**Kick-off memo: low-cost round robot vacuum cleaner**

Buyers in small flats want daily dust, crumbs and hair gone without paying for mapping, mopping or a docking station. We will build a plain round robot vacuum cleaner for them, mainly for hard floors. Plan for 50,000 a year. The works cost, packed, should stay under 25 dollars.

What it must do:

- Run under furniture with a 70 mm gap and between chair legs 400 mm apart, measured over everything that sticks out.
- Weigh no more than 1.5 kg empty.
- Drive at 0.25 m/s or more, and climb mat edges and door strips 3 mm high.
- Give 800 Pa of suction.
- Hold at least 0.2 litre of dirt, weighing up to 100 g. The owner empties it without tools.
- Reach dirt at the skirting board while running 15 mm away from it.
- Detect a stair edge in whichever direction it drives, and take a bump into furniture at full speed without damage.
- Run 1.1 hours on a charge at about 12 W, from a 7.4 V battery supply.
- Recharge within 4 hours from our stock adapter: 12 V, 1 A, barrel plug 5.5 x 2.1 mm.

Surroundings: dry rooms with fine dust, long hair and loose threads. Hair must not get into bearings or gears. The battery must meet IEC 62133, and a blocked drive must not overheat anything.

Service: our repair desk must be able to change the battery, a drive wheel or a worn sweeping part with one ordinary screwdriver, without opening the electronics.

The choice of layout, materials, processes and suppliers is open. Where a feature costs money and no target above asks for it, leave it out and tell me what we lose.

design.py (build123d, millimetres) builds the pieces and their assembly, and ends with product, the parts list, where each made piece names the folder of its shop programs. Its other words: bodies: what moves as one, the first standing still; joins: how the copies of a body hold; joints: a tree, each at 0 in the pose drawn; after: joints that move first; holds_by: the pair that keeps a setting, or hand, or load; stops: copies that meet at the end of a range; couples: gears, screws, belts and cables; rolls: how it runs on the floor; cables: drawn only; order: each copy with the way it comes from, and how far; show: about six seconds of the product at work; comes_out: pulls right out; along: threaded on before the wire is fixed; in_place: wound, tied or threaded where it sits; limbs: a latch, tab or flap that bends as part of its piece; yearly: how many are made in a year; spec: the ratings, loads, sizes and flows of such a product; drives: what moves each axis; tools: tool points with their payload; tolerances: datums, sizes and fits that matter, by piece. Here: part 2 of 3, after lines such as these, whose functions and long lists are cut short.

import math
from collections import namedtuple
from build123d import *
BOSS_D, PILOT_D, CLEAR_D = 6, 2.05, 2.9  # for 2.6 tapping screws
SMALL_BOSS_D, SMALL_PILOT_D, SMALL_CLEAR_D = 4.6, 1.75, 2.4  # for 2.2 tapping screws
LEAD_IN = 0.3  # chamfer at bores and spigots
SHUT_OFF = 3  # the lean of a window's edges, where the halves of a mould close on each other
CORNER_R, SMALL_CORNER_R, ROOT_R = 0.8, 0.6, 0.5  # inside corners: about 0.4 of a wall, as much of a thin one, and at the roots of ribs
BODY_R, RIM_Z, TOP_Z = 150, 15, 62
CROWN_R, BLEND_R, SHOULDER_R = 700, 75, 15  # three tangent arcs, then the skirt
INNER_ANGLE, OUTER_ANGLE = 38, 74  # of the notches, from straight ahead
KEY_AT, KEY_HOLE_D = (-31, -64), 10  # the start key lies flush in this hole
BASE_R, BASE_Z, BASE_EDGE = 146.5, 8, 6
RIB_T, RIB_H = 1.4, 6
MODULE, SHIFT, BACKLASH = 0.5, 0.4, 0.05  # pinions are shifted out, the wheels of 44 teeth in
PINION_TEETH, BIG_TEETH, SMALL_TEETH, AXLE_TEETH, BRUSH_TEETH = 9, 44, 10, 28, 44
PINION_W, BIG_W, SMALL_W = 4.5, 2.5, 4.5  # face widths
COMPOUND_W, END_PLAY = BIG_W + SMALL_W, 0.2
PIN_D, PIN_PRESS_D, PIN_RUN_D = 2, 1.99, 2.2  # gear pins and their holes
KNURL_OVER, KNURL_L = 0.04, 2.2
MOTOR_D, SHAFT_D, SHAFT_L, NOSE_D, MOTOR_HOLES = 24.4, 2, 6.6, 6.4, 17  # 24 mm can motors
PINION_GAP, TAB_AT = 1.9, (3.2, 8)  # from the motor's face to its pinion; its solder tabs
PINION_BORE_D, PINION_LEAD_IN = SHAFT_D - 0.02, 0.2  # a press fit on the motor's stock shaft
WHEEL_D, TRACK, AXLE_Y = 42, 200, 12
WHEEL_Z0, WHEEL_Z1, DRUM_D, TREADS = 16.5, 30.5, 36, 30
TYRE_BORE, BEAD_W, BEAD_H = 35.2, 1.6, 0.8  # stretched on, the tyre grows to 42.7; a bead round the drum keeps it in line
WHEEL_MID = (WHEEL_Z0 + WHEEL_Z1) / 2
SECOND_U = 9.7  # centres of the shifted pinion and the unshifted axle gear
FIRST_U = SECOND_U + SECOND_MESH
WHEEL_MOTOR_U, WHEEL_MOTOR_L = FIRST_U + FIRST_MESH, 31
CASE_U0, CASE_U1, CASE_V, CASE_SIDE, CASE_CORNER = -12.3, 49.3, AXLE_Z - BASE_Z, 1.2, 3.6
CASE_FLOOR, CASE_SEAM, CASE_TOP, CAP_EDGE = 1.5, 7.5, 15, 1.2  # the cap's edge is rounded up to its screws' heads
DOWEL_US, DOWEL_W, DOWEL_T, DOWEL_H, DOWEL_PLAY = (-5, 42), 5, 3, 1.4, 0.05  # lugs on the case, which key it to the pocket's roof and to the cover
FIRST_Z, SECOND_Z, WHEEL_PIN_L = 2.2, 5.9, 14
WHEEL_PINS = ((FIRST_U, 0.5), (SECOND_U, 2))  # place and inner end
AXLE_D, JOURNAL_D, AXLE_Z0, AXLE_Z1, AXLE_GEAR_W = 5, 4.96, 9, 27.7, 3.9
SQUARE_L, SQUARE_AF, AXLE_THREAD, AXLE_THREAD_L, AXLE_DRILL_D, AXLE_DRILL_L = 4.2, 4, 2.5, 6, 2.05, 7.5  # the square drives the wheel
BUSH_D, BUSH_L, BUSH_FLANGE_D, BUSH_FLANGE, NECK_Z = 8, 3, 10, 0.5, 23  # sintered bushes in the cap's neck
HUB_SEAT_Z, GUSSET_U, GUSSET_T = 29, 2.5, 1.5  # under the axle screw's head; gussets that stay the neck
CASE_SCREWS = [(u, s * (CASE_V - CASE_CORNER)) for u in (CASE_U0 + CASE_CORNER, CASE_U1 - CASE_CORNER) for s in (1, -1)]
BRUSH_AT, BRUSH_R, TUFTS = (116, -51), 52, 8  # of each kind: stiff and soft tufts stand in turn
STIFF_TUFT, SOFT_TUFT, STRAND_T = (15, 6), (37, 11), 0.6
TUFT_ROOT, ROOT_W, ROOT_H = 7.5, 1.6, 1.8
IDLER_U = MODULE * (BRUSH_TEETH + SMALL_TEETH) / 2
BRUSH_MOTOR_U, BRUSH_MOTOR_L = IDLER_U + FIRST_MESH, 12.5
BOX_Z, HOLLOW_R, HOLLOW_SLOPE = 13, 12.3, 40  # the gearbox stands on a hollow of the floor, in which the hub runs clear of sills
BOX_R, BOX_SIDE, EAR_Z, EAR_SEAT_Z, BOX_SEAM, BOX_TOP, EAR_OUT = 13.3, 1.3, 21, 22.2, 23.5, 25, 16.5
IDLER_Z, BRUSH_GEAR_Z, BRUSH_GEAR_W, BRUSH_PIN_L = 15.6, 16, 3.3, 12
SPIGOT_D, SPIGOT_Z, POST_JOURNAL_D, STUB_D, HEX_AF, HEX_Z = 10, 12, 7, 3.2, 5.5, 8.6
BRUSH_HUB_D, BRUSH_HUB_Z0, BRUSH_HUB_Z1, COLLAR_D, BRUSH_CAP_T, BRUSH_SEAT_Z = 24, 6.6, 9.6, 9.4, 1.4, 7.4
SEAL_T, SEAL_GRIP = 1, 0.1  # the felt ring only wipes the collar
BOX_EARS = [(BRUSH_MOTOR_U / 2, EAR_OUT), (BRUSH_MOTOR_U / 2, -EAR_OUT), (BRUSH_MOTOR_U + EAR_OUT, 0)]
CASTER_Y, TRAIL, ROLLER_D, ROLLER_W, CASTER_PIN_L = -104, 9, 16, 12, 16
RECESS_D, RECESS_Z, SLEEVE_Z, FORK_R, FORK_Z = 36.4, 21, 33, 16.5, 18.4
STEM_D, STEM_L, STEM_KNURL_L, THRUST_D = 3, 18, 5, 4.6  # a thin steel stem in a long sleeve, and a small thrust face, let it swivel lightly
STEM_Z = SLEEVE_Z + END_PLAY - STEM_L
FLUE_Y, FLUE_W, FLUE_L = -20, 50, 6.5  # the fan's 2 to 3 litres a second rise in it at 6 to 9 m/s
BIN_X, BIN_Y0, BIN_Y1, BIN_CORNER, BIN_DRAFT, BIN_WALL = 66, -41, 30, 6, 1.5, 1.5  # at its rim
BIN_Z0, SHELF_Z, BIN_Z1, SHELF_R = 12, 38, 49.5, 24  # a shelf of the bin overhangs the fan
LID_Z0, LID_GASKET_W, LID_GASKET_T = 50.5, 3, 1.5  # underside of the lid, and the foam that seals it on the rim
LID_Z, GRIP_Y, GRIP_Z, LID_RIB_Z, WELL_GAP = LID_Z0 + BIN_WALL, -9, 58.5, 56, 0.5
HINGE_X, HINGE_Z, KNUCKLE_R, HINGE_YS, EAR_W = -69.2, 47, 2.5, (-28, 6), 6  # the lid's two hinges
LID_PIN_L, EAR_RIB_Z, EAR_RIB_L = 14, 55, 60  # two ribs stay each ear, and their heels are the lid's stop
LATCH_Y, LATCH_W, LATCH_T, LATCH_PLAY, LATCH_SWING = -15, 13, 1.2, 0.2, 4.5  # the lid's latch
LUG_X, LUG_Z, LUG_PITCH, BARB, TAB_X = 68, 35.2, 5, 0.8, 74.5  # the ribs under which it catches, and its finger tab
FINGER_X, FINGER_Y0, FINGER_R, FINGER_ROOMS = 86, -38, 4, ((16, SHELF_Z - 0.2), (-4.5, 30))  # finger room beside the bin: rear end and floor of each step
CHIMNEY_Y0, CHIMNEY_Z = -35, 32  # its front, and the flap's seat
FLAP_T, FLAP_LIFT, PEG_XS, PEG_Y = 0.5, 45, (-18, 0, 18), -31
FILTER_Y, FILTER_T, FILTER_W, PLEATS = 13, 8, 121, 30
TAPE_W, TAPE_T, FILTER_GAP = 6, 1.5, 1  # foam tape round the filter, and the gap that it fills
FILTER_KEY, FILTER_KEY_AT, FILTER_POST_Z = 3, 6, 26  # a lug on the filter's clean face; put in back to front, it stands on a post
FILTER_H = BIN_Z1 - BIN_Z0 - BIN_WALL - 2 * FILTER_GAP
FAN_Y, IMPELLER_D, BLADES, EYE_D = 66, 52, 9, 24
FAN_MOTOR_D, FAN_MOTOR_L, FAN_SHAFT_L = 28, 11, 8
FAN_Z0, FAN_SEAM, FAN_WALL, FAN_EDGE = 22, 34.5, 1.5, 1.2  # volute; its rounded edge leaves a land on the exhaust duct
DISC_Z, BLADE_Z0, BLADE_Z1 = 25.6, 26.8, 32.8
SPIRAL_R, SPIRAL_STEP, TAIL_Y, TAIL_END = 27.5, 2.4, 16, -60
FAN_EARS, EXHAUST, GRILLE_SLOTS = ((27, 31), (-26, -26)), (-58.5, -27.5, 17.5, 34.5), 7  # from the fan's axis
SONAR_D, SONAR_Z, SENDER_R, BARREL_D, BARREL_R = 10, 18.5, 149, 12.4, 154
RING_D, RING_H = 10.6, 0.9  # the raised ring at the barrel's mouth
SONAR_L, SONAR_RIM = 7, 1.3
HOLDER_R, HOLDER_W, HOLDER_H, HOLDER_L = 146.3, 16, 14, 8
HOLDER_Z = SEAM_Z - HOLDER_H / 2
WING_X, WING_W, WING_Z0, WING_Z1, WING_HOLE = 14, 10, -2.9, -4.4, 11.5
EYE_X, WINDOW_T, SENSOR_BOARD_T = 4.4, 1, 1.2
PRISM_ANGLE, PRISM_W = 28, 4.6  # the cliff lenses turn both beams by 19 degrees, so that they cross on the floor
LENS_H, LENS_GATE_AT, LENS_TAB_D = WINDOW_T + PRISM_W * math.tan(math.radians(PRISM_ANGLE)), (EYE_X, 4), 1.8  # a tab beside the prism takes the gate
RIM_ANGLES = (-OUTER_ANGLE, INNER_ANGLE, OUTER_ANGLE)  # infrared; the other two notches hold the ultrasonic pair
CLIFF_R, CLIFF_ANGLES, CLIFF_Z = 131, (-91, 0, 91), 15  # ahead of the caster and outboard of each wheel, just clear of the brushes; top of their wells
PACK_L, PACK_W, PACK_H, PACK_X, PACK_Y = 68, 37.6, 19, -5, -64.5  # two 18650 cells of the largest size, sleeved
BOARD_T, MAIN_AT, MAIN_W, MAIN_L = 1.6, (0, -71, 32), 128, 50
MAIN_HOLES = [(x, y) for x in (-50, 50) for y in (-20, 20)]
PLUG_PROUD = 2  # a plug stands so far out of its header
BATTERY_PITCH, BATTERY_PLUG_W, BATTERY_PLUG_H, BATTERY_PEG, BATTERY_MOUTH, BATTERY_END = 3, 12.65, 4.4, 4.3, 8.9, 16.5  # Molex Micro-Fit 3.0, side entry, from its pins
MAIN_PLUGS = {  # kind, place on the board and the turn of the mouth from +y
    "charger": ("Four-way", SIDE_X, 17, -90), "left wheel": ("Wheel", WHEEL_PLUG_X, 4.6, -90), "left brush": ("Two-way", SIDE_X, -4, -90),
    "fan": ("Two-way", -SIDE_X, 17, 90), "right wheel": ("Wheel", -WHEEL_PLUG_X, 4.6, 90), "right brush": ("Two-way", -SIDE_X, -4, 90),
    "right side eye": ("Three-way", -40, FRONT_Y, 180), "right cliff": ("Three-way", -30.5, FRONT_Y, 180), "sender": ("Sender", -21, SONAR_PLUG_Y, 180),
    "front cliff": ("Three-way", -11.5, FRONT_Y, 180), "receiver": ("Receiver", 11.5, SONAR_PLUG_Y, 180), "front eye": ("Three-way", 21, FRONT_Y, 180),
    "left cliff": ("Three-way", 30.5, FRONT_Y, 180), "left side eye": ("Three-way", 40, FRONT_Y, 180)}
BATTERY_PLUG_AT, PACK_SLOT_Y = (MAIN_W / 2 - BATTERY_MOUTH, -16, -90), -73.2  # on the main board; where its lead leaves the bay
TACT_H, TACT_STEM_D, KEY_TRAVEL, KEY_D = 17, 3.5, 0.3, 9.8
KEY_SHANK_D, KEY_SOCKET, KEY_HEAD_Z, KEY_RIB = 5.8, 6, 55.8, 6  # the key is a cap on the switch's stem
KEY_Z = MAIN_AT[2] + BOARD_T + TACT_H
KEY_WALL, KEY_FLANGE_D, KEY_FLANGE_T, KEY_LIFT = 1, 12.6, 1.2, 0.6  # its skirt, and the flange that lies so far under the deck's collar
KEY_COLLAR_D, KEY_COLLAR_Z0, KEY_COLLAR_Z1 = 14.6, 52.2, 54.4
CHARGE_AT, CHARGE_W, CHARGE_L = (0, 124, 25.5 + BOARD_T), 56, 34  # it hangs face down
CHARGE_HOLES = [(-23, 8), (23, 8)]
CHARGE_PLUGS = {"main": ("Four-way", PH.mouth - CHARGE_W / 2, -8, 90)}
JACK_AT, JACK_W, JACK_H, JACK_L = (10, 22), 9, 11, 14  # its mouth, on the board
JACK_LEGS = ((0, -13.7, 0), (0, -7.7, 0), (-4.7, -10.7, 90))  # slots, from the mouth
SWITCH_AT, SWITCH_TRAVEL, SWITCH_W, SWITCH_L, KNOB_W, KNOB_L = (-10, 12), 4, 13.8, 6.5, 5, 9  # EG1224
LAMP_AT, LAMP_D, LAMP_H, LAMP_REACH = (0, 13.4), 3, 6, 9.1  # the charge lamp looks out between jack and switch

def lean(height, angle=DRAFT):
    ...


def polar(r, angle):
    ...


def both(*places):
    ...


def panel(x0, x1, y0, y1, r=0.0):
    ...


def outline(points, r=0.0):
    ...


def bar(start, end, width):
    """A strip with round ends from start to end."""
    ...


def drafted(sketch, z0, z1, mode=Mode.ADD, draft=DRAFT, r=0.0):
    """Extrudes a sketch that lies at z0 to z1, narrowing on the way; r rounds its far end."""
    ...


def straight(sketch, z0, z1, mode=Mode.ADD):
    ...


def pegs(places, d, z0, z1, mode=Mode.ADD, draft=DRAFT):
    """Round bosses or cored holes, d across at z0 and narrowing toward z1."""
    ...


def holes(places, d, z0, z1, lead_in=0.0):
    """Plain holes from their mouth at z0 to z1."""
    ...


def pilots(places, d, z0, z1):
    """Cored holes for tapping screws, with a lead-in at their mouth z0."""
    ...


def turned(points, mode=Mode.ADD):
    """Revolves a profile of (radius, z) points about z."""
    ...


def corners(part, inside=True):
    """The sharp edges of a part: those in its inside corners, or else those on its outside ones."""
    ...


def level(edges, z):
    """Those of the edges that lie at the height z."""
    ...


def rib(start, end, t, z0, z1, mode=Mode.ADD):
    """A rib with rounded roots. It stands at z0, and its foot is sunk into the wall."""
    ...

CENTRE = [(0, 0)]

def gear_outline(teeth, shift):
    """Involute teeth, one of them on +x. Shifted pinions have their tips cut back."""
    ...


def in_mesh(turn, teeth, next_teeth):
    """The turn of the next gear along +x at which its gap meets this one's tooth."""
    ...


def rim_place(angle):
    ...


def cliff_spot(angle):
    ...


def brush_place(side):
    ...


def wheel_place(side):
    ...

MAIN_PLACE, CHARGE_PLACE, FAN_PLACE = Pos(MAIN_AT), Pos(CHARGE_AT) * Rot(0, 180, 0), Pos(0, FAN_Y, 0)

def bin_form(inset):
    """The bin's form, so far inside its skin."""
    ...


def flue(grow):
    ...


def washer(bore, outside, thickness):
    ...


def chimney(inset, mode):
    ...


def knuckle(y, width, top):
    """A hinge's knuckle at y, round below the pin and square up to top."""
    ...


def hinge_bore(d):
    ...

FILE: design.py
def make_bin():
    """Dirt chamber with the inlet's chimney, grooves for the filter and a shelf over the fan"""
    floor, cheek, grooves = BIN_Z0 + BIN_WALL, (LID_PIN_L - EAR_W) / 2 - END_PLAY, (FILTER_Y - 1, FILTER_Y + FILTER_T + 1)
    with BuildPart() as room:  # It leaves the chimney standing, and the ribs of the filter's grooves
        add(bin_form(BIN_WALL))
        chimney(0, Mode.SUBTRACT)
        fillet(level(corners(room.part, inside=False), floor), CORNER_R)
        with Locations(*both(*[(BIN_X - 2.8, y) for y in grooves])):
            drafted(panel(-2.7, 2.7, -0.9, 0.9), floor - 0.5, BIN_Z1 - 3, Mode.SUBTRACT, 0.6)
        fillet(corners(room.part, inside=False).filter_by_position(Axis.Z, BIN_Z0, SHELF_Z), ROOT_R)
        for y in grooves:
            rib((5 - BIN_X, y), (BIN_X - 5, y), 1.2, floor, floor + 2.5, Mode.SUBTRACT)
    with BuildPart() as dust_bin:
        add(bin_form(0))
        # Two cheeks for each hinge; four ribs, of which the inner two take the latch's barb and the outer two stop the lid
        for y in [y + way * (LID_PIN_L - cheek) / 2 for y in HINGE_YS for way in (1, -1)]:
            add(knuckle(y, cheek, BIN_Z1))
            drafted(panel(HINGE_X, 1 - BIN_X, y - cheek / 2, y + cheek / 2), BIN_Z1, HINGE_Z - KNUCKLE_R)
        hinge_bore(PIN_PRESS_D)
        with Locations((0, LATCH_Y)), GridLocations(0, LUG_PITCH, 1, 4):
            drafted(panel(BIN_X - 1, LUG_X, -0.8, 0.8), BIN_Z1, LUG_Z)
        add(room.part, mode=Mode.SUBTRACT)
        # The chimney: the flue, and ahead of it a blind core under the flap's seat
        drafted(flue(0.3), BIN_Z0, CHIMNEY_Z, Mode.SUBTRACT, BIN_DRAFT)
        drafted(panel(-FLUE_W / 2 - 0.3, FLUE_W / 2 + 0.3, CHIMNEY_Y0 + BIN_WALL, FLUE_Y - FLUE_L / 2 - 1.5, 2.3), BIN_Z0, CHIMNEY_Z - BIN_WALL, Mode.SUBTRACT, BIN_DRAFT, CORNER_R)
        pegs([(x, PEG_Y) for x in PEG_XS], 3.2, CHIMNEY_Z, CHIMNEY_Z + 2)
        # The post that keeps the filter from going in back to front
        drafted(panel(-0.9, 0.9, FILTER_Y - FILTER_KEY - 2, FILTER_Y - 0.6), floor, FILTER_POST_Z)
        holes([(0, FAN_Y)], EYE_D + 4, SHELF_Z, SHELF_Z + BIN_WALL)
    return dust_bin.part


def lid_outline(grow):
    with BuildSketch() as sketch:
        add(panel(-BIN_X - grow, BIN_X + grow, BIN_Y0 - grow, BIN_Y1 + grow, BIN_CORNER + grow))
        add(bar((0, 0), (0, FAN_Y), 2 * (SHELF_R + grow)))
        fillet([v for v in sketch.vertices() if abs(v.Y - BIN_Y1 - grow) < 0.01 and abs(v.X) < BIN_X / 2], 0.5 - grow)
    return sketch.sketch


def over_latch(mode, z=LUG_Z - LATCH_PLAY):
    """The room above the latch's barb and tab, down to z; the barb is moulded through a window in the lid."""
    drafted(panel(BIN_X - 0.3, TAB_X + 2, LATCH_Y - LATCH_W / 2, LATCH_Y + LATCH_W / 2), LID_Z, z, mode, SHUT_OFF)


def latch():
    """An arm with a barb toward the bin and a tab away from it; one finger under the tab frees it and lifts the lid."""
    tip, face, z, draft = LUG_X - BARB, LUG_X + 2 * LATCH_PLAY, LUG_Z - LATCH_PLAY, lean(LID_Z - LUG_Z)
    section = [(face, LID_Z), (face - draft, z), (tip, z), (tip, z - 0.3), (tip + 1, z - 2), (TAB_X - 1.5, z - 2), (TAB_X - 1.3, z - 4), (TAB_X - 0.1, z - 4),
               (TAB_X, z), (face + LATCH_T + draft, z), (face + LATCH_T, LID_Z)]
    with BuildPart() as arm:
        extrude(Plane.XZ * outline(section), BIN_X, both=True)
        fillet(level(corners(arm.part), z).sort_by(Axis.X)[-1], SMALL_CORNER_R)
        over_latch(Mode.INTERSECT, z - 5)
    return arm.part


def make_bin_lid():
    """Hinged at one end and latched at the other; with a stiffening lip, a grip, and a pad and two ribs over the filter"""
    inset, heel = LID_GASKET_W + 0.2, HINGE_X - KNUCKLE_R
    with BuildSketch() as plan:
        add(lid_outline(0))
        add([panel(heel, -BIN_X, y - EAR_W / 2, y + EAR_W / 2) for y in HINGE_YS])
    with BuildPart() as plate:
        straight(panel(-FINGER_X, FINGER_X, BIN_Y0, FAN_Y + SHELF_R), LID_Z0, LID_Z)
        for y in HINGE_YS:
            with Locations((0, y)), GridLocations(0, EAR_W - BIN_WALL, 1, 2):
                drafted(panel(heel, heel + EAR_RIB_L, -BIN_WALL / 2, BIN_WALL / 2), LID_Z, EAR_RIB_Z)
        drafted(bar((-20, GRIP_Y), (20, GRIP_Y), 1.6), LID_Z, GRIP_Z)
        for y in (FILTER_Y, FILTER_Y + FILTER_T):
            drafted(bar((4 - BIN_X, y), (BIN_X - 4, y), RIB_T), LID_Z, LID_RIB_Z)
        fillet(corners(plate.part), ROOT_R)
        straight(plan.sketch, LID_Z0, TOP_Z, Mode.INTERSECT)
    with BuildPart() as lid:
        straight(lid_outline(-inset), LID_Z0, LID_Z0 - 2.5)
        straight(lid_outline(-inset - RIB_T), LID_Z0, LID_Z0 - 2.5, Mode.SUBTRACT)
        straight(panel(-BIN_X, BIN_X, FILTER_Y - 0.2, FILTER_Y + FILTER_T + 0.2), LID_Z0, LID_Z0 - 2.5, Mode.SUBTRACT)
        straight(panel(inset - BIN_X, BIN_X - inset, FILTER_Y - 0.2, FILTER_Y + FILTER_T + 0.2), LID_Z0, BIN_Z1)
        add(plate.part)
        for y in HINGE_YS:
            add(knuckle(y, EAR_W, LID_Z0))
        hinge_bore(PIN_RUN_D)
        straight(panel(BIN_X, LUG_X + 2 * LATCH_PLAY + LATCH_T, LATCH_Y - LATCH_W / 2 - 3, LATCH_Y + LATCH_W / 2 + 3), BIN_Z1, LID_Z)
        over_latch(Mode.SUBTRACT)
        add(latch())
    return lid.part


def make_lid_gasket():
    """Stuck under the lid's edge; the bin's rim squeezes it by a third"""
    with BuildPart() as gasket:
        straight(lid_outline(0), 0, LID_GASKET_T)
        straight(lid_outline(-LID_GASKET_W), 0, LID_GASKET_T, Mode.SUBTRACT)
    return gasket.part


def make_flap():
    """One-way flap; its front edge is glued on the chimney, where three pegs locate it"""
    with BuildPart() as flap:
        straight(panel(-FLUE_W / 2 - 1.2, FLUE_W / 2 + 1.2, PEG_Y - 4.8, FLUE_Y + FLUE_L / 2 + 1.2, 2), 0, FLAP_T)
        holes([(x, PEG_Y) for x in PEG_XS], 3.4, 0, FLAP_T)
    return flap.part


def filter_outline(grow=0.0):
    top = BIN_X - BIN_WALL - FILTER_GAP + grow
    low = top - lean(FILTER_H, BIN_DRAFT)
    return outline([(-low, -grow), (low, -grow), (top, FILTER_H + grow), (-top, FILTER_H + grow)], 0.6 + grow)


def make_filter_frame():
    """It follows the bin's section; y is its height and the clean side, with the lug that keys it, lies at z = 0"""
    x = FILTER_W / 2 + 0.15
    with BuildPart() as frame:
        drafted(filter_outline(), 0, FILTER_T)
        drafted(panel(-x, x, 1.35, FILTER_H - 1.35, 0.3), FILTER_T, 1.2, Mode.SUBTRACT)
        with Locations((0, FILTER_H / 2)), GridLocations(30, 0, 4, 1):
            straight(panel(-14, 14, 3.5 - FILTER_H / 2, FILTER_H / 2 - 3.5, 1.5), 0, 1.2, Mode.SUBTRACT)
        drafted(panel(-1, 1, FILTER_KEY_AT - 3, FILTER_KEY_AT + 3), 0, -FILTER_KEY)
    return frame.part


def make_filter_seal():
    """Foam tape, stuck round the frame; floor, walls and lid squeeze it by a third"""
    edge = (FILTER_T - TAPE_W) / 2
    with BuildPart() as seal:
        drafted(filter_outline(TAPE_T - lean(edge)), edge, edge + TAPE_W)
        drafted(filter_outline(), 0, FILTER_T, Mode.SUBTRACT)
    return seal.part


def make_filter_medium():
    """Pleated paper"""
    folds = [(FILTER_W * (k / (2 * PLEATS) - 0.5), 1.2 + (FILTER_T - 2.4) * (k % 2)) for k in range(2 * PLEATS + 1)]
    with BuildPart() as medium:
        extrude(Plane.XZ.offset(-1.5) * outline(folds + [(x, z + 1) for x, z in folds[::-1]]), FILTER_H - 3, dir=(0, 1, 0))
    return medium.part


# ================================================================ Fan
def volute(grow):
    """A spiral of four arcs that runs out into the tail toward -x."""
    e, r, y0, x0 = SPIRAL_STEP / 2, SPIRAL_R + grow, TAIL_Y - grow, TAIL_END - grow
    tongue = 180 - math.degrees(math.asin((y0 + e) / r))
    with BuildSketch() as sketch:
        with BuildLine():
            first = CenterArc((-e, -e), r, tongue, 180 - tongue)
            CenterArc((e, -e), r + 2 * e, 180, 90)
            CenterArc((e, e), r + 4 * e, 270, 90)
            last = CenterArc((-e, e), r + 6 * e, 0, 90)
            Polyline(last @ 1, (x0, (last @ 1).Y), (x0, y0), first @ 0)
        make_face()
        fillet(sketch.vertices().group_by(Axis.X)[0], 2 + grow)
        fillet(sketch.vertices().sort_by_distance(first @ 0)[0], 2.3 - grow)
    return sketch.sketch


def motor_seat(u, z0, z1):
    """Holes for a can motor at u: its nose, and two M2 screws."""
    holes([(u, 0)], NOSE_D + 0.1, z0, z1, LEAD_IN)
    holes([(u, MOTOR_HOLES / 2), (u, -MOTOR_HOLES / 2)], 2.3, z0, z1)


def make_fan_housing():
    """Volute; the motor hangs under its floor, and the air leaves through the floor of its tail"""
    floor = FAN_Z0 + FAN_WALL
    with BuildPart() as housing:
        drafted(volute(FAN_WALL), FAN_Z0, FAN_SEAM)
        fillet(housing.faces().sort_by(Axis.Z)[0].edges(), FAN_EDGE)
        for x, y in FAN_EARS:
            straight(bar((0.75 * x, 0.75 * y), (x, y), BOSS_D + 2), FAN_Z0, floor)
        fillet(level(corners(housing.part), floor), ROOT_R)
        drafted(volute(0), FAN_SEAM, floor, Mode.SUBTRACT, r=CORNER_R)
        straight(panel(*EXHAUST, 1), FAN_Z0, floor, Mode.SUBTRACT)
        motor_seat(0, FAN_Z0, floor)
        holes([polar(FAN_MOTOR_D / 2 + 1.8, angle) for angle in range(45, 360, 90)], 3, FAN_Z0, floor)  # The impeller draws cooling air along the motor
        holes(FAN_EARS, CLEAR_D, FAN_Z0, floor)
    return housing.part


def make_fan_cover():
    """With the eye and a tongue that locates it for welding"""
    with BuildPart() as cover:
        straight(volute(-0.15), FAN_SEAM, FAN_SEAM - 0.8)
        straight(volute(-1.15), FAN_SEAM, FAN_SEAM - 0.8, Mode.SUBTRACT)
        straight(volute(FAN_WALL), FAN_SEAM, FAN_SEAM + FAN_WALL)
        holes(CENTRE, EYE_D + 3.2, FAN_SEAM + FAN_WALL, FAN_SEAM, LEAD_IN)
    return cover.part


def make_impeller():
    """Backward-curved blades; it turns anticlockwise from above"""
    hub_z, tip_z = FAN_Z0 + 2.2, FAN_Z0 + FAN_SHAFT_L
    with BuildSketch() as blade:
        with BuildLine(mode=Mode.PRIVATE) as camber:
            ThreePointArc(polar(EYE_D / 2 + 1.7, 0), polar(20, -22), polar(IMPELLER_D / 2 - 0.8, -46))
        SlotArc(camber.line.edge(), 1.2)
    with BuildPart() as impeller:
        turned([(0, hub_z), (2.8, hub_z), (3, DISC_Z), (IMPELLER_D / 2, DISC_Z), (IMPELLER_D / 2 - 0.05, BLADE_Z0), (5, BLADE_Z0), (3, BLADE_Z0 + 1.2), (2.2, tip_z), (0, tip_z)])
        with PolarLocations(0, BLADES):
            drafted(blade.sketch, BLADE_Z0, BLADE_Z1)
        holes(CENTRE, PIN_PRESS_D, hub_z, tip_z, LEAD_IN)
    return impeller.part


def make_impeller_shroud():
    """Welded on the blades; its lip centres it between their tips and runs in the cover's eye"""
    r, top = EYE_D / 2, BLADE_Z1 + 1
    with BuildPart() as shroud:
        turned([(r, BLADE_Z1 - 0.6), (r + 1, BLADE_Z1 - 0.6), (r + 1, BLADE_Z1), (IMPELLER_D / 2, BLADE_Z1), (IMPELLER_D / 2, top), (r + 1, top), (r + 1, top + 1.3), (r, top + 1.3)])
    return shroud.part


# ================================================================ Gears
def make_pinion():
    """Brass, on all four geared motors"""
    with BuildPart() as pinion:
        straight(gear_outline(PINION_TEETH, SHIFT), 0, PINION_W)
        holes(CENTRE, PINION_BORE_D, 0, PINION_W, PINION_LEAD_IN)
    return pinion.part


def make_compound_gear():
    """Wheel and pinion in one; two in each wheel unit and one in each brush unit"""
    with BuildPart() as gear:
        straight(gear_outline(BIG_TEETH, -SHIFT), 0, BIG_W)
        turned([(3.9, BIG_W), (4.2, BIG_W - 1), (8.5, BIG_W - 1), (8.8, BIG_W)], Mode.SUBTRACT)
        straight(gear_outline(SMALL_TEETH, SHIFT), BIG_W, COMPOUND_W)
        holes(CENTRE, PIN_RUN_D, 0, COMPOUND_W, LEAD_IN)
    return gear.part


def make_axle_gear():
    """Pressed on the axle's knurl; it is unshifted, for the thicker root"""
    with BuildPart() as gear:
        straight(gear_outline(AXLE_TEETH, 0), 0, AXLE_GEAR_W)
        turned([(4, AXLE_GEAR_W), (4.1, 1.5), (5.1, 1.5), (5.2, AXLE_GEAR_W)], Mode.SUBTRACT)
        holes(CENTRE, AXLE_D - 0.08, AXLE_GEAR_W, 0, LEAD_IN)
    return gear.part


# ================================================================ Wheel unit
def case_outline(inset=0.0):
    return panel(CASE_U0 + inset, CASE_U1 - inset, inset - CASE_V, CASE_V - inset, CASE_CORNER - inset)


def case_room():
    """The room for the gears; the four corners stay solid for the screws."""
    u0, u1, v, corner = CASE_U0 + CASE_SIDE, CASE_U1 - CASE_SIDE, CASE_V - CASE_SIDE, 5.2
    half = [(u0, corner - v), (u0 + corner, corner - v), (u0 + corner, -v), (u1 - corner, -v), (u1 - corner, corner - v), (u1, corner - v)]
    return outline(half + [(u, -w) for u, w in half[::-1]], 1.5)


def make_wheel_case():
    """Inner half of the gearbox, which carries the motor"""
    with BuildPart() as lugs:  # One on each edge, with a lead-in
        Box(DOWEL_W, 2 * (CASE_V + DOWEL_H), DOWEL_T)
        chamfer(lugs.edges().filter_by(Axis.X).group_by(Axis.Z)[0] + lugs.edges().filter_by(Axis.Z), LEAD_IN)
    with BuildPart() as case:
        drafted(case_outline(), CASE_SEAM, 0, r=SMALL_CORNER_R + CASE_SIDE)
        with Locations(*[(u, 0, CASE_SEAM - DOWEL_T / 2) for u in DOWEL_US]):
            add(lugs.part)
        drafted(case_room(), CASE_SEAM, CASE_FLOOR, Mode.SUBTRACT)
        for u, way in ((CASE_U0, 1), (CASE_U1, -1)):  # Tongues that enter the cap
            drafted(panel(u + way * 0.6, u + way * (CASE_SIDE + 1.3), -4, 4), CASE_FLOOR, CASE_SEAM)
            drafted(panel(u + way * (CASE_SIDE + 0.15), u + way * (CASE_SIDE + 1.2), -3.9, 3.9), CASE_SEAM, CASE_SEAM + 1.5, draft=3)
        pegs([(SECOND_U, 0)], 3.9, CASE_FLOOR, SECOND_Z - END_PLAY)
        fillet(level(corners(case.part), CASE_FLOOR), SMALL_CORNER_R)
        pegs([(FIRST_U, 0)], 5, CASE_FLOOR, FIRST_Z - END_PLAY)
        holes([(FIRST_U, 0)], PIN_D + 0.04, FIRST_Z - END_PLAY, 0, LEAD_IN)
        holes([(SECOND_U, 0)], PIN_D + 0.04, SECOND_Z - END_PLAY, 0, LEAD_IN)
        motor_seat(WHEEL_MOTOR_U, 0, CASE_FLOOR)
        pilots(CASE_SCREWS, SMALL_PILOT_D, CASE_SEAM, 1.2)
    return case.part


def make_wheel_case_cap():
    """Outer half of the gearbox; its neck reaches into the wheel and holds both bushes, whose flanges lie captive behind gear and hub"""
    roof, foot = CASE_TOP - CASE_FLOOR, CASE_V - CAP_EDGE - 0.1
    with BuildPart() as gussets:  # From the neck to the upper and lower walls
        for u in (GUSSET_U, -GUSSET_U):
            rib((u, -CASE_V), (u, CASE_V), GUSSET_T, CASE_TOP, NECK_Z)
        turned([(0, roof), (foot, roof), (foot - 0.1, CASE_TOP + 2), (BUSH_D / 2 + 2.5, NECK_Z - 0.5), (0, NECK_Z - 0.5)], Mode.INTERSECT)
    with BuildPart() as cap:
        drafted(case_outline(), CASE_SEAM, CASE_TOP, r=CAP_EDGE)
        pegs(CENTRE, BUSH_D + 3.6, CASE_TOP, NECK_Z)
        fillet(corners(cap.part), CORNER_R)
        add(gussets.part)
        drafted(case_room(), CASE_SEAM, roof, Mode.SUBTRACT, r=SMALL_CORNER_R)
        for (u, start), z in zip(WHEEL_PINS, (FIRST_Z, SECOND_Z)):
            pegs([(u, 0)], 4.6, CASE_TOP, start + WHEEL_PIN_L + 1.1)
            pegs([(u, 0)], 4.6, roof, z + COMPOUND_W + END_PLAY)
            holes([(u, 0)], PIN_PRESS_D, z + COMPOUND_W + END_PLAY, start + WHEEL_PIN_L, LEAD_IN)
        fillet(level(corners(cap.part), roof).sort_by(Axis.X)[-1], SMALL_CORNER_R)
        holes(CENTRE, BUSH_D - 0.09, roof, roof + BUSH_L + 0.1, LEAD_IN)
        holes(CENTRE, BUSH_D - 0.09, NECK_Z, NECK_Z - BUSH_L - 0.1, LEAD_IN)
        pegs(CENTRE, BUSH_D - 1, NECK_Z, roof, Mode.SUBTRACT)
        pegs(CASE_SCREWS, SMALL_CLEAR_D + 0.15, CASE_SEAM, CASE_TOP, Mode.SUBTRACT, draft=0.55)
    return cap.part


def make_axle():
    """Knurled for its gear, with a square and an M2.5 thread for the wheel"""
    length, r, seat = AXLE_Z1 - AXLE_Z0, JOURNAL_D / 2, AXLE_D / 2
    with BuildPart() as axle:
        turned([(0, 0), (seat, 0), (seat, AXLE_GEAR_W), (r, AXLE_GEAR_W + 0.1), (r, length - LEAD_IN), (r - LEAD_IN, length), (0, length)])
        with PolarLocations(0, 4):
            straight(panel(SQUARE_AF / 2, AXLE_D, -AXLE_D, AXLE_D), length - SQUARE_L, length, Mode.SUBTRACT)
        holes(CENTRE, AXLE_THREAD, length, length - AXLE_THREAD_L)
        turned([(0, length), (0, length - AXLE_DRILL_L - 0.3 * AXLE_DRILL_D), (AXLE_DRILL_D / 2, length - AXLE_DRILL_L), (AXLE_DRILL_D / 2, length)], Mode.SUBTRACT)
    return axle.part


def make_wheel_hub():
    """A drum that is open toward the gearbox; a bead round it locates the tyre, and six keys drive it"""
    r, web, boss = DRUM_D / 2, WHEEL_Z1 - 1.5, NECK_Z + BUSH_FLANGE + END_PLAY
    z0, z1 = WHEEL_MID - BEAD_W / 2, WHEEL_MID + BEAD_W / 2
    with BuildSketch() as socket:
        Circle(AXLE_D / 2 + 0.02)
        Rectangle(SQUARE_AF + 0.04, SQUARE_AF + 0.04, mode=Mode.INTERSECT)
    with BuildPart() as hub:
        turned([(0, boss), (4.5, boss), (4.7, web), (r - 1.8, web), (r - 1.6, WHEEL_Z0), (r - 0.5, WHEEL_Z0), (r - 0.1, WHEEL_Z0 + 0.5), (r, z0), (r + BEAD_H, z0),
                (r + BEAD_H, z1), (r, z1), (r - 0.1, WHEEL_Z1 - 0.5), (r - 0.5, WHEEL_Z1), (3.2, WHEEL_Z1), (3, HUB_SEAT_Z), (0, HUB_SEAT_Z)])
        fillet(level(corners(hub.part), web), CORNER_R)
        with PolarLocations(0, 6):
            drafted(panel(4, r - 1, -0.55, 0.55), web, web - 3)
        fillet(corners(hub.part).filter_by(lambda edge: boss < edge.center().Z < web + 0.01 and Vector(edge.center().X, edge.center().Y).length < r - 1), ROOT_R)
        with PolarLocations(0, 6):
            drafted(panel(r - 1, r + BEAD_H - 0.1, -0.8, 0.8), z0, WHEEL_Z0 + 1)
        straight(socket.sketch, boss, AXLE_Z1, Mode.SUBTRACT)
        pegs(CENTRE, AXLE_D + 2 * LEAD_IN, boss, boss + LEAD_IN + 0.1, Mode.SUBTRACT, draft=45)
        holes(CENTRE, AXLE_THREAD + 0.3, AXLE_Z1, HUB_SEAT_Z)
    return hub.part


def make_tyre():
    """Ribbed, and stretched by 2 % over the hub"""
    with BuildPart() as tyre:
        with BuildSketch(Plane.XY.offset(WHEEL_Z0)):
            Circle(WHEEL_D / 2)
            with PolarLocations(WHEEL_D / 2, TREADS):
                RectangleRounded(2, 1.7, 0.5, mode=Mode.SUBTRACT)
            Circle(TYRE_BORE / 2, mode=Mode.SUBTRACT)
        extrude(amount=WHEEL_Z1 - WHEEL_Z0)
        holes(CENTRE, TYRE_BORE + 2 * BEAD_H, WHEEL_MID - BEAD_W / 2, WHEEL_MID + BEAD_W / 2)
        with PolarLocations(TYRE_BORE / 2, 6):
            straight(panel(-0.5, BEAD_H - 0.1, -0.8, 0.8), WHEEL_Z0, WHEEL_MID, Mode.SUBTRACT)
    return tyre.part


# ================================================================ Side brush
def box_outline(r):
    return bar((0, 0), (BRUSH_MOTOR_U, 0), 2 * r)


def box_ears(z0, z1):
    for u, v in BOX_EARS:
        straight(bar((min(u, BRUSH_MOTOR_U + BOX_R - 2), 0.6 * v), (u, v), BOSS_D + 2), z0, z1)

def make_brush_case():
    """Its spigot locates it in the chassis and is the post's lower bearing"""
    floor = BOX_Z + CASE_FLOOR
    with BuildPart() as case:
        drafted(box_outline(BOX_R), BOX_SEAM, BOX_Z, r=SMALL_CORNER_R + BOX_SIDE)
        box_ears(EAR_Z, BOX_SEAM)
        drafted(box_outline(BOX_R - BOX_SIDE), BOX_SEAM, floor, Mode.SUBTRACT, r=SMALL_CORNER_R)
        pegs(CENTRE, SPIGOT_D, BOX_Z, SPIGOT_Z, draft=5)
        pegs([(IDLER_U, 0)], 4.4, floor, IDLER_Z - END_PLAY)
        holes(CENTRE, POST_JOURNAL_D + 0.2, floor, SPIGOT_Z, LEAD_IN)
        holes([(IDLER_U, 0)], PIN_PRESS_D, IDLER_Z - END_PLAY, BOX_Z, LEAD_IN)
        holes(BOX_EARS, 5.1, BOX_SEAM, EAR_SEAT_Z)
        holes(BOX_EARS, CLEAR_D, EAR_SEAT_Z, EAR_Z)
    return case.part


def make_brush_case_lid():
    """It carries the motor and the post's upper bearing; its spigots enter the case's ears"""
    with BuildPart() as lid:
        straight(box_outline(BOX_R), BOX_SEAM, BOX_TOP)
        box_ears(BOX_SEAM, BOX_TOP)
        pegs(BOX_EARS, 4.9, BOX_SEAM, EAR_SEAT_Z, draft=2)
        pegs([(IDLER_U, 0)], 5, BOX_SEAM, IDLER_Z + COMPOUND_W + END_PLAY)
        holes([(IDLER_U, 0)], PIN_D + 0.04, IDLER_Z + COMPOUND_W + END_PLAY, BOX_TOP, LEAD_IN)
        holes(CENTRE, STUB_D + 0.25, BOX_SEAM, BOX_TOP, LEAD_IN)
        holes(BOX_EARS, CLEAR_D, BOX_TOP, EAR_SEAT_Z)
        motor_seat(BRUSH_MOTOR_U, BOX_TOP, BOX_SEAM)
    return lid.part


def hexagon(across_flats):
    with BuildSketch() as sketch:
        RegularPolygon(across_flats / 2, 6, major_radius=False)
    return sketch.sketch


def make_brush_gear():
    """Output gear with its two journals and the hexagonal post"""
    top, shoulder = BRUSH_GEAR_Z + BRUSH_GEAR_W, BOX_Z + CASE_FLOOR + 0.05
    with BuildPart() as gear:
        straight(gear_outline(BRUSH_TEETH, -SHIFT), BRUSH_GEAR_Z, top)
        turned([(2.2, top), (2.6, top - 1.6), (8.5, top - 1.6), (8.8, top)], Mode.SUBTRACT)
        pegs(CENTRE, STUB_D + 0.1, top, BOX_TOP)
        pegs(CENTRE, POST_JOURNAL_D + 1.6, BRUSH_GEAR_Z, shoulder)
        pegs(CENTRE, POST_JOURNAL_D, shoulder, SPIGOT_Z - END_PLAY)
        drafted(hexagon(HEX_AF), SPIGOT_Z - END_PLAY, HEX_Z)
        pilots(CENTRE, PILOT_D, HEX_Z, top - 2)
    return gear.part


def tuft_slots():
    with PolarLocations(0, 2 * TUFTS):
        straight(panel(TUFT_ROOT, BRUSH_HUB_D / 2 + 2, -ROOT_W / 2, ROOT_W / 2), BRUSH_HUB_Z0, BRUSH_HUB_Z0 + ROOT_H, Mode.SUBTRACT)


def make_brush_hub():
    """With a slot for each tuft's root and a hexagonal socket"""
    with BuildPart() as hub:
        turned([(0, BRUSH_SEAT_Z), (2.7, BRUSH_SEAT_Z), (2.8, BRUSH_HUB_Z0 - 1), (4, BRUSH_HUB_Z0 - 1), (4.1, BRUSH_HUB_Z0), (BRUSH_HUB_D / 2, BRUSH_HUB_Z0), (BRUSH_HUB_D / 2 - 0.1, BRUSH_HUB_Z1 - 0.5),
                (BRUSH_HUB_D / 2 - 0.6, BRUSH_HUB_Z1), (COLLAR_D / 2, BRUSH_HUB_Z1), (COLLAR_D / 2 - 0.05, SPIGOT_Z - END_PLAY - 0.05), (0, SPIGOT_Z - END_PLAY - 0.05)])
        tuft_slots()
        drafted(hexagon(HEX_AF + 0.1), SPIGOT_Z - END_PLAY, HEX_Z, Mode.SUBTRACT)
        holes(CENTRE, CLEAR_D, BRUSH_SEAT_Z, HEX_Z)
    return hub.part


def make_brush_cap():
    """Welded under the hub, it traps the tufts; its rim is bevelled to ride over an edge"""
    with BuildPart() as cap:
        turned([(4.15, BRUSH_HUB_Z0), (4.2, BRUSH_HUB_Z0 - BRUSH_CAP_T), (BRUSH_HUB_D / 2 - 1.5, BRUSH_HUB_Z0 - BRUSH_CAP_T), (BRUSH_HUB_D / 2, BRUSH_HUB_Z0 - 0.9), (BRUSH_HUB_D / 2, BRUSH_HUB_Z0)])
    return cap.part


def make_tuft(spread, strands):
    """Nylon bristles, fused at the root."""
    start, z = BRUSH_HUB_D / 2 + 1, BRUSH_HUB_Z0 + (ROOT_H - STRAND_T) / 2
    length, step, apex = BRUSH_R - start, spread / (strands - 1), 2
    reach = lambda angle: math.sqrt(BRUSH_R ** 2 - polar(start - apex, angle)[1] ** 2) - polar(start - apex, angle)[0]
    edge = []
    for k in range(strands):
        way = k * step - spread / 2
        edge += [polar(reach(way), way - 0.4 * step), polar(reach(way), way + 0.4 * step)] + [polar(18, way + step / 2)] * (k < strands - 1)
    with BuildPart() as tuft:
        straight(panel(TUFT_ROOT, start + 0.5, -ROOT_W / 2, ROOT_W / 2), BRUSH_HUB_Z0, BRUSH_HUB_Z0 + ROOT_H)
        with Locations(Pos(start, 0, z) * Rot(0, math.degrees(math.asin((z - 0.1) / length)), 0) * Pos(-apex, 0, 0)):
            straight(outline([(apex, 0.1 - ROOT_W / 2), *edge, (apex, ROOT_W / 2 - 0.1)]), 0, STRAND_T)
    return tuft.part


def make_dust_seal():
    """Soft felt, stuck under the chassis; it wipes the hub's collar and keeps hair out"""
    return washer(COLLAR_D - SEAL_GRIP, COLLAR_D + 6.5, SEAL_T)


# ================================================================ Caster
def make_caster_fork():
    """Two cheeks under a disc, and the boss in which its stem is pressed"""
    under, axle = FORK_Z, ROLLER_D / 2
    with BuildPart() as fork:
        for side in (1, -1):
            drafted(panel(side * (ROLLER_W / 2 + 0.1), side * (CASTER_PIN_L / 2 + 0.4), -FORK_R, FORK_R), under, 3)
        with BuildSketch(Plane.YZ):
            with BuildLine():
                eye = CenterArc((TRAIL, axle), 3.5, 215, 140)
                Polyline(eye @ 1, (TRAIL + 4.5, under), (-3, under), eye @ 0)
            make_face()
        extrude(amount=CASTER_PIN_L, both=True, mode=Mode.INTERSECT)
        turned([(0, under), (FORK_R, under), (FORK_R - 0.05, under + 1.8), (THRUST_D / 2 + 0.8, under + 1.8), (THRUST_D / 2, RECESS_Z), (0, RECESS_Z)])
        pegs(CENTRE, STEM_D + 3.2, under, STEM_Z - 0.7)
        holes(CENTRE, STEM_D - 0.01, RECESS_Z, STEM_Z - 0.7, 0.15)
        with Locations((0, TRAIL, axle)):
            Cylinder(PIN_PRESS_D / 2, 2 * CASTER_PIN_L, rotation=(0, 90, 0), mode=Mode.SUBTRACT)
    return fork.part


def make_caster_roller():
    """Crowned, and cored from both sides"""
    r, w = ROLLER_D / 2, ROLLER_W / 2
    with BuildPart() as roller:
        with BuildSketch(Plane.XZ):
            with BuildLine():
                ThreePointArc((r - 0.8, -w), (r, 0), (r - 0.8, w))
                cored = [(r - 0.8, w), (r - 2, w), (r - 2.2, 1), (2.7, 1), (2.5, w), (PIN_RUN_D / 2 + LEAD_IN, w), (PIN_RUN_D / 2, w - LEAD_IN)]
                Polyline(*cored, *[(x, -z) for x, z in cored[::-1]])
            make_face()
        revolve(axis=Axis.Z)
    return roller.part


# ================================================================ Sensors, key and boards
def holder_block(depth):
    """The block that fills a slot of the chassis' wall, with the wings that keep it there."""
    face = panel(-HOLDER_W / 2, HOLDER_W / 2, -HOLDER_H / 2, HOLDER_H / 2, 0.5)
    straight(face, 0, WING_Z0)
    drafted(face, WING_Z0, -depth)
    straight(panel(-WING_X, WING_X, -WING_W / 2, WING_W / 2, 2), WING_Z0, WING_Z1)


def window_outline(grow):
    return panel(1.1 - grow - HOLDER_W / 2, HOLDER_W / 2 - 1.1 + grow, 1.1 - grow - HOLDER_H / 2, HOLDER_H / 2 - 1.1 + grow, 1)


def pane(grow):
    """The outline of the window before one of the holder's cells."""
    return panel(0.7 - grow, HOLDER_W / 2 - 1.1 + grow, 1.1 - grow - HOLDER_H / 2, HOLDER_H / 2 - 1.1 + grow, 1)


def make_sensor_holder():
    """For an infrared pair; a wall from the board to the face parts its two cells and their windows"""
    plate = -WINDOW_T - 1.2
    with BuildPart() as cells:
        drafted(window_outline(-0.1), -HOLDER_L, plate)
        drafted(panel(-0.6, 0.6, -HOLDER_H / 2, HOLDER_H / 2), plate, -HOLDER_L, Mode.SUBTRACT)
        pegs(CENTRE, SMALL_BOSS_D - 0.2, plate, -HOLDER_L, Mode.SUBTRACT)
        fillet(corners(cells.part, inside=False).filter_by_position(Axis.Z, 1 - HOLDER_L, 0), SMALL_CORNER_R)
    with BuildPart() as holder:
        holder_block(HOLDER_L)
        with PolarLocations(0, 2):
            straight(pane(0.1), 0, -WINDOW_T, Mode.SUBTRACT)
        add(cells.part, mode=Mode.SUBTRACT)
        pilots(CENTRE, SMALL_PILOT_D, -HOLDER_L, plate)
        holes(both((EYE_X, 0)), 3.4, -WINDOW_T, plate - SMALL_CORNER_R)
        holes(both((WING_HOLE, 0)), SMALL_CLEAR_D, WING_Z0, WING_Z1)
    return holder.part


def make_sensor_window():
    """Dark to the eye, clear to infrared."""
    with BuildPart() as window:
        straight(pane(0), 0, WINDOW_T)
    return window.part


def make_cliff_lens():
    """A window with a prism, whose thick side lies toward the other cell"""
    x0, x1 = EYE_X - PRISM_W / 2, EYE_X + PRISM_W / 2
    with BuildPart() as lens:
        extrude(Plane.XZ * outline([(x0 - 0.3, WINDOW_T), (x1, WINDOW_T), (x0, LENS_H)]), PRISM_W / 2, both=True)
        straight(pane(0), 0, WINDOW_T)
        pegs([LENS_GATE_AT], LENS_TAB_D, WINDOW_T, LENS_H, draft=2)
    return lens.part


SONAR_AT = [(0, SONAR_Z - HOLDER_Z)]
BARREL_L = BARREL_R - HOLDER_R - RING_H
SENDER_BACK, RECEIVER_BACK = SENDER_R - HOLDER_R - SONAR_L, BARREL_L - 1.2 - SONAR_L
SENDER_CORES = both((5.8, 4.7), (5.9, -5))


def make_sender_holder():
    """The silver can is glued in against a ledge, and stands proud of it."""
    with BuildPart() as holder:
        holder_block(-WING_Z1)
        pegs(SONAR_AT, BARREL_D, WING_Z1, SENDER_BACK - 1.2)
        pegs(SONAR_AT, SONAR_D + 0.3, 0, SENDER_BACK, Mode.SUBTRACT)
        holes(SONAR_AT, SONAR_D - 2, SENDER_BACK, SENDER_BACK - 1.2)
        pegs(SENDER_CORES, 2, WING_Z1, -1.4, Mode.SUBTRACT)
    return holder.part


def make_receiver_holder():
    """Its barrel shields the receiver from the sender. The can is glued in from behind, against the lip that carries the raised ring."""
    bore = SONAR_D - 2 * SONAR_RIM + 0.4
    with BuildPart() as holder:
        holder_block(-WING_Z1)
        pegs(SONAR_AT, BARREL_D, 0, BARREL_L, draft=1)
        fillet(holder.edges().group_by(Axis.Z)[-1], 0.7)
        pegs(SONAR_AT, RING_D, BARREL_L, BARREL_L + RING_H, draft=3)
        holes(SONAR_AT, bore, BARREL_L + RING_H, 0)
        fillet(holder.edges().group_by(Axis.Z)[-1], 0.5)
        drafted(window_outline(-0.3), WING_Z1, RECEIVER_BACK, Mode.SUBTRACT)
        pegs(SONAR_AT, SONAR_D + 0.25, RECEIVER_BACK, RECEIVER_BACK + SONAR_L, Mode.SUBTRACT)
    return holder.part


KEY_UP = Vector(*KEY_AT, math.sqrt(CROWN_R ** 2 - math.hypot(*KEY_AT) ** 2))  # from the crown's centre to the key's face
KEY_H = TOP_Z - CROWN_R + KEY_UP.Z - KEY_Z
KEY_FOOT = KEY_COLLAR_Z0 - KEY_LIFT - KEY_FLANGE_T - KEY_Z  # the underside of its flange


def make_start_key():
    """Its face lies flush with the dome, and its shank sits on the switch's stem."""
    head = KEY_HEAD_Z - KEY_Z
    with BuildPart() as key:
        pegs(CENTRE, KEY_D + 2 * lean(head - KEY_FOOT, 0.6), KEY_FOOT, KEY_H + 1, draft=0.6)
        split(bisect_by=Plane((0, 0, KEY_H), z_dir=KEY_UP), keep=Keep.BOTTOM)
        fillet(key.faces().sort_by(Axis.Z)[-1].edges(), LEAD_IN)
        # Skirt with its clocking rib, and the flange by which the deck keeps it in
        drafted(panel(-0.7, 0.7, 0, KEY_RIB, 0.4), KEY_FOOT, head, r=LEAD_IN)
        pegs(CENTRE, KEY_FLANGE_D, KEY_FOOT, KEY_FOOT + KEY_FLANGE_T)
        pegs(CENTRE, KEY_D - 2 * KEY_WALL, head, KEY_FOOT, Mode.SUBTRACT, draft=-0.6)
        # Shank, and the socket that sits on the switch's stem
        pegs(CENTRE, KEY_SHANK_D, head, -KEY_SOCKET)
        holes(CENTRE, TACT_STEM_D - 0.02, -KEY_SOCKET, 0, LEAD_IN)
        pegs(CENTRE, TACT_STEM_D - 1, 0, head + 0.6, Mode.SUBTRACT)
    return key.part


def board(width, length, thickness, screws, d):
    with BuildPart() as pcb:
        straight(panel(-width / 2, width / 2, -length / 2, length / 2, 1), 0, thickness)
        holes(screws, d, 0, thickness)
    return pcb.part


def make_main_board():
    """Fuses, controller, motion sensor, motor drivers and echo amplifier"""
    with BuildPart() as pcb:
        add(board(MAIN_W, MAIN_L, BOARD_T, MAIN_HOLES, CLEAR_D))
        holes([(BATTERY_PLUG_AT[0] + BATTERY_PEG, BATTERY_PLUG_AT[1])], 3, 0, BOARD_T)
    return pcb.part


def make_charging_board():
    """Charger, lamp, jack and main switch"""
    with BuildPart() as pcb:
        add(board(CHARGE_W, CHARGE_L, BOARD_T, CHARGE_HOLES, CLEAR_D))
        with Locations(JACK_AT):
            for x, y, turn in JACK_LEGS:
                with Locations(Pos(x, y) * Rot(0, 0, turn)):
                    straight(bar((-1, 0), (1, 0), 1), 0, BOARD_T, Mode.SUBTRACT)
    return pcb.part


def make_sensor_board():
    """Infrared diode and phototransistor"""
    return board(HOLDER_W, HOLDER_H, SENSOR_BOARD_T, CENTRE, SMALL_CLEAR_D)


# ================================================================ Bought parts
def make_motor(d, length, tabs=True):
    """The can with its magnets; the shaft leaves along +z."""
    r = d / 2
    with BuildPart() as can:
        turned([(0, 1.5), (NOSE_D / 2 - LEAD_IN, 1.5), (NOSE_D / 2, 1.2), (NOSE_D / 2, 0), (r - 0.6, 0), (r, -0.6), (r, -length), (0, -length)])
        holes(CENTRE, d - 7, -4, 1.5 - length)
        holes([(0, MOTOR_HOLES / 2), (0, -MOTOR_HOLES / 2)], 2, 0, -3.5)
        if tabs:
            pegs(CENTRE, NOSE_D, -length, -length - 1.5, draft=10)
            with Locations(*both(TAB_AT)):
                straight(panel(-0.25, 0.25, -1, 1), -length, -length - 3)
        else:
            with Locations((-r, 1.5), (-r, -1.5)):
                straight(panel(-2.5, 1, -0.5, 0.5), 2.5 - length, 3 - length)
        holes(CENTRE, SHAFT_D + 0.04, 1.5, -length - 1.5)  # The shaft's tail is backed while the other end is pressed
    return can.part


def make_rotor(d, length, shaft, end):
    with BuildPart() as rotor:
        pegs(CENTRE, SHAFT_D, -length, PINION_GAP, draft=0)
        pegs(CENTRE, end, PINION_GAP, shaft - 0.2, draft=0)
        pegs(CENTRE, end, shaft - 0.2, shaft, draft=45)
        pegs(CENTRE, d - 7.6, -4.1, 1.6 - length, draft=0)
    return rotor.part


def make_screw(d, length, head_d, head_h, point):
    """Pan head with a cross recess."""
    r = d / 2
    with BuildPart() as screw:
        tip = [(0.2 * r, -length), (r, 0.8 * d - length)] if point else [(0.76 * r, -length), (r, 0.12 * d - length)]
        turned([(0, -length), *tip, (r, 0), (head_d / 2, 0), (head_d / 2, 0.55 * head_h), (0.33 * head_d, head_h), (0, head_h)])
        with PolarLocations(0, 2, angular_range=180):
            straight(panel(-0.26 * head_d, 0.26 * head_d, -0.1 * d, 0.1 * d), head_h, 0.4 * head_h, Mode.SUBTRACT)
    return screw.part


def make_pin(length):
    """Its upper end is knurled."""
    r, knurl = PIN_D / 2, (PIN_D + KNURL_OVER) / 2
    with BuildPart() as pin:
        turned([(0, 0), (r - 0.2, 0), (r, 0.2), (r, length - KNURL_L), (knurl, length - KNURL_L + 0.1), (knurl, length - 0.2), (r - 0.2, length), (0, length)])
    return pin.part


def make_stem():
    """A headed pin whose tip is knurled."""
    r, knurl = STEM_D / 2, (STEM_D + KNURL_OVER) / 2
    with BuildPart() as stem:
        turned([(0, 0), (r - 0.3, 0), (knurl, 0.3), (knurl, STEM_KNURL_L - 0.1), (r, STEM_KNURL_L), (r, STEM_L), (r + 1, STEM_L), (r + 1, STEM_L + 0.8), (r + 0.8, STEM_L + 1), (0, STEM_L + 1)])
    return stem.part


def make_disc(d, height):
    with BuildPart() as disc:
        pegs(CENTRE, d, 0, height, draft=0)
        chamfer(disc.edges().filter_by(GeomType.CIRCLE), 0.2)
    return disc.part


def make_bush():
    with BuildPart() as bush:
        turned([(AXLE_D / 2, -BUSH_FLANGE), (BUSH_FLANGE_D / 2, -BUSH_FLANGE), (BUSH_FLANGE_D / 2, 0), (BUSH_D / 2, 0), (BUSH_D / 2, BUSH_L - LEAD_IN), (BUSH_D / 2 - LEAD_IN, BUSH_L), (AXLE_D / 2, BUSH_L)])
    return bush.part


def make_transducer():
    """Open 40 kHz can with its cone and two pins."""
    r = SONAR_D / 2
    with BuildPart() as can:
        turned([(0, 0), (r, 0), (r, SONAR_L - 0.3), (r - 0.3, SONAR_L), (r - SONAR_RIM, SONAR_L), (r - SONAR_RIM, SONAR_L - 2), (2.8, SONAR_L - 2), (2.8, SONAR_L - 0.5), (0, SONAR_L - 1.3)])
        pegs(both((2.5, 0)), 0.7, 0, -2.5, draft=0)
    return can.part


def make_battery():
    with BuildPart() as pack:
        with BuildSketch(Plane.YZ):
            SlotOverall(PACK_W, PACK_H)
        extrude(amount=PACK_L / 2, both=True)
        fillet(pack.faces().filter_by(Axis.X).edges(), 1)
    return pack.part


def make_plug(series, ways):
    """A header with its keyed plug in it; the wires leave toward +y."""
    pitch, side, back, mouth, height = series
    half = (ways - 1) * pitch / 2 + side
    with BuildPart() as plug:
        straight(panel(-half, half, -back, mouth), 0, height)
        straight(panel(-half + 0.5, half - 0.5, mouth, mouth + PLUG_PROUD), 0.5, height - 0.3)
        straight(panel(-half + pitch, half - pitch, 0.4 * mouth, mouth), height - 0.5, height, Mode.SUBTRACT)
    return plug.part


def make_battery_plug():
    """Micro-Fit header with its latched plug in it; the wires leave toward +y."""
    half = BATTERY_PLUG_W / 2
    with BuildPart() as plug:
        straight(panel(-half, half, -1, BATTERY_MOUTH), 0, BATTERY_PLUG_H)
        straight(panel(1.4 - half, half - 1.4, BATTERY_MOUTH, BATTERY_END), 0.2, BATTERY_PLUG_H - 0.2)
        straight(panel(-1.7, 1.7, BATTERY_MOUTH - 4, BATTERY_END - 2), BATTERY_PLUG_H - 0.2, BATTERY_PLUG_H + 2.6)
    return plug.part


def make_lamp():
    """Its legs are bent, so that it looks toward +y."""
    r, back = LAMP_D / 2, LAMP_REACH - 5.3
    with BuildPart() as lamp:
        with BuildSketch(Plane.XY.offset(LAMP_H)):
            with BuildLine():
                lens = CenterArc((0, LAMP_REACH - r), r, 0, 90)
                Polyline(lens @ 1, (0, back), (r + 0.4, back), (r + 0.4, back + 1), (r, back + 1), lens @ 0)
            make_face()
        revolve(axis=Axis((0, 0, LAMP_H), (0, 1, 0)))
        with Locations(*both((1.27, 0))):
            straight(panel(-0.25, 0.25, -0.25, 0.25), 0, LAMP_H)
            straight(panel(-0.25, 0.25, -0.25, back + 0.5), LAMP_H - 0.25, LAMP_H + 0.25)
    return lamp.part


def make_jack():
    """Socket for a 5.5 x 2.1 barrel plug; its mouth faces +y."""
    with BuildPart() as jack:
        straight(panel(-JACK_W / 2, JACK_W / 2, -JACK_L, 0), 0, JACK_H)
        with BuildSketch(Plane.XZ):
            with Locations((0, 6.5)):
                Circle(3.15)
                Circle(1, mode=Mode.SUBTRACT)
        extrude(amount=9.5, mode=Mode.SUBTRACT)
    return jack.part


def make_switch():
    half, front = (KNOB_W + SWITCH_TRAVEL) / 2, SWITCH_L / 2
    with BuildPart() as switch:
        straight(panel(-SWITCH_W / 2, SWITCH_W / 2, -front, front), 0, 6.4)
        straight(panel(-half, half, -1.5, front - 0.8), 0.6, 5.8, Mode.SUBTRACT)
        straight(panel(-half, half, front - 0.8, front), 1.3, 5.1, Mode.SUBTRACT)
    return switch.part


def make_switch_knob():
    front = SWITCH_L / 2
    with BuildPart() as knob:
        straight(panel(-KNOB_W / 2, KNOB_W / 2, -1.45, front - 0.85), 0.65, 5.75)
        straight(panel(-KNOB_W / 2, KNOB_W / 2, front - 0.85, front + KNOB_L), 1.4, 5)
    return knob.part


def make_tact_switch():
    with BuildPart() as switch:
        straight(panel(-3, 3, -3, 3, 0.4), 0, 3.5)
        holes(CENTRE, TACT_STEM_D + 0.1, 3.5, 2.8)
        holes(CENTRE, 4.6, 2.8, 2 - KEY_TRAVEL)
    return switch.part


def make_tact_stem():
    with BuildPart() as stem:
        pegs(CENTRE, 4.5, 2, 2.8, draft=0)
        pegs(CENTRE, TACT_STEM_D, 2.8, TACT_H, draft=0)
    return stem.part


# ================================================================ Where the pieces sit
SIDES, OVER = (1, -1), Rot(0, 180, 0)  # left, then right
SECOND_TURN = in_mesh(0, AXLE_TEETH, SMALL_TEETH)
FIRST_TURN = in_mesh(SECOND_TURN, BIG_TEETH, SMALL_TEETH)
IDLER_TURN = in_mesh(0, BRUSH_TEETH, SMALL_TEETH)
WHEELS, BRUSHES = [wheel_place(side) for side in SIDES], [brush_place(side) for side in SIDES]
WHEEL_MOTORS = [wheel_place(side) * Pos(WHEEL_MOTOR_U, 0, 0) * Rot(0, 0, 90 - 90 * side) for side in SIDES]
BRUSH_MOTORS = [brush_place(side) * Pos(BRUSH_MOTOR_U, 0, BOX_TOP) * Rot(0, 0, 90 - 90 * side) * OVER for side in SIDES]
FAN_MOTOR, CASTER = FAN_PLACE * Pos(0, 0, FAN_Z0), Pos(0, CASTER_Y, 0)
MOTOR_SCREWS = [Pos(0, way * MOTOR_HOLES / 2, CASE_FLOOR) for way in (1, -1)]
SENSORS = [rim_place(angle) for angle in RIM_ANGLES] + [cliff_spot(angle) * Pos(0, 0, CLIFF_Z + WING_Z0) * OVER for angle in CLIFF_ANGLES]
SENSOR_BACK = Pos(0, 0, -HOLDER_L - SENSOR_BOARD_T)
SENDER, RECEIVER = rim_place(-INNER_ANGLE) * Pos(*SONAR_AT[0], SENDER_BACK), rim_place(0) * Pos(*SONAR_AT[0], RECEIVER_BACK)
FILTER = Pos(0, FILTER_Y + FILTER_T, BIN_Z0 + BIN_WALL + FILTER_GAP) * Rot(90, 0, 0)
PLUGS = {name: (kind, place * Pos(x, y, BOARD_T) * Rot(0, 0, turn))
         for place, plugs in ((MAIN_PLACE, MAIN_PLUGS), (CHARGE_PLACE, CHARGE_PLUGS)) for name, (kind, x, y, turn) in plugs.items()}
for name, motor in zip(("left motor", "right motor"), WHEEL_MOTORS):
    PLUGS[name] = "Two-way", motor * Pos(0, 4.7, -WHEEL_MOTOR_L) * OVER
BATTERY_PLUGS = [MAIN_PLACE * Pos(*BATTERY_PLUG_AT[:2], BOARD_T) * Rot(0, 0, BATTERY_PLUG_AT[2]),  # on the board, and flat on the pack's end
                 Pos(PACK_X + PACK_L / 2, PACK_SLOT_Y + BATTERY_END + 6, BASE_Z + PACK_H / 2) * Rot(0, 90, 0) * Rot(0, 0, 180)]
PANES = [Pos(0, 0, -WINDOW_T) * Rot(0, 0, turn) for turn in (0, 180)]
LID_PINS = [Pos(HINGE_X, y - way * LID_PIN_L / 2, HINGE_Z) * Rot(-90 * way, 0, 0) for y, way in zip(HINGE_YS, (-1, 1))]
SWITCH = CHARGE_PLACE * Pos(*SWITCH_AT, BOARD_T)
TACT = Pos(*KEY_AT, KEY_Z - TACT_H)

if __name__ == "__main__":
    pinion, compound, axle_gear, axle, bush = make_pinion(), make_compound_gear(), make_axle_gear(), make_axle(), make_bush()
    wheel_case, case_cap, wheel_hub, tyre = make_wheel_case(), make_wheel_case_cap(), make_wheel_hub(), make_tyre()
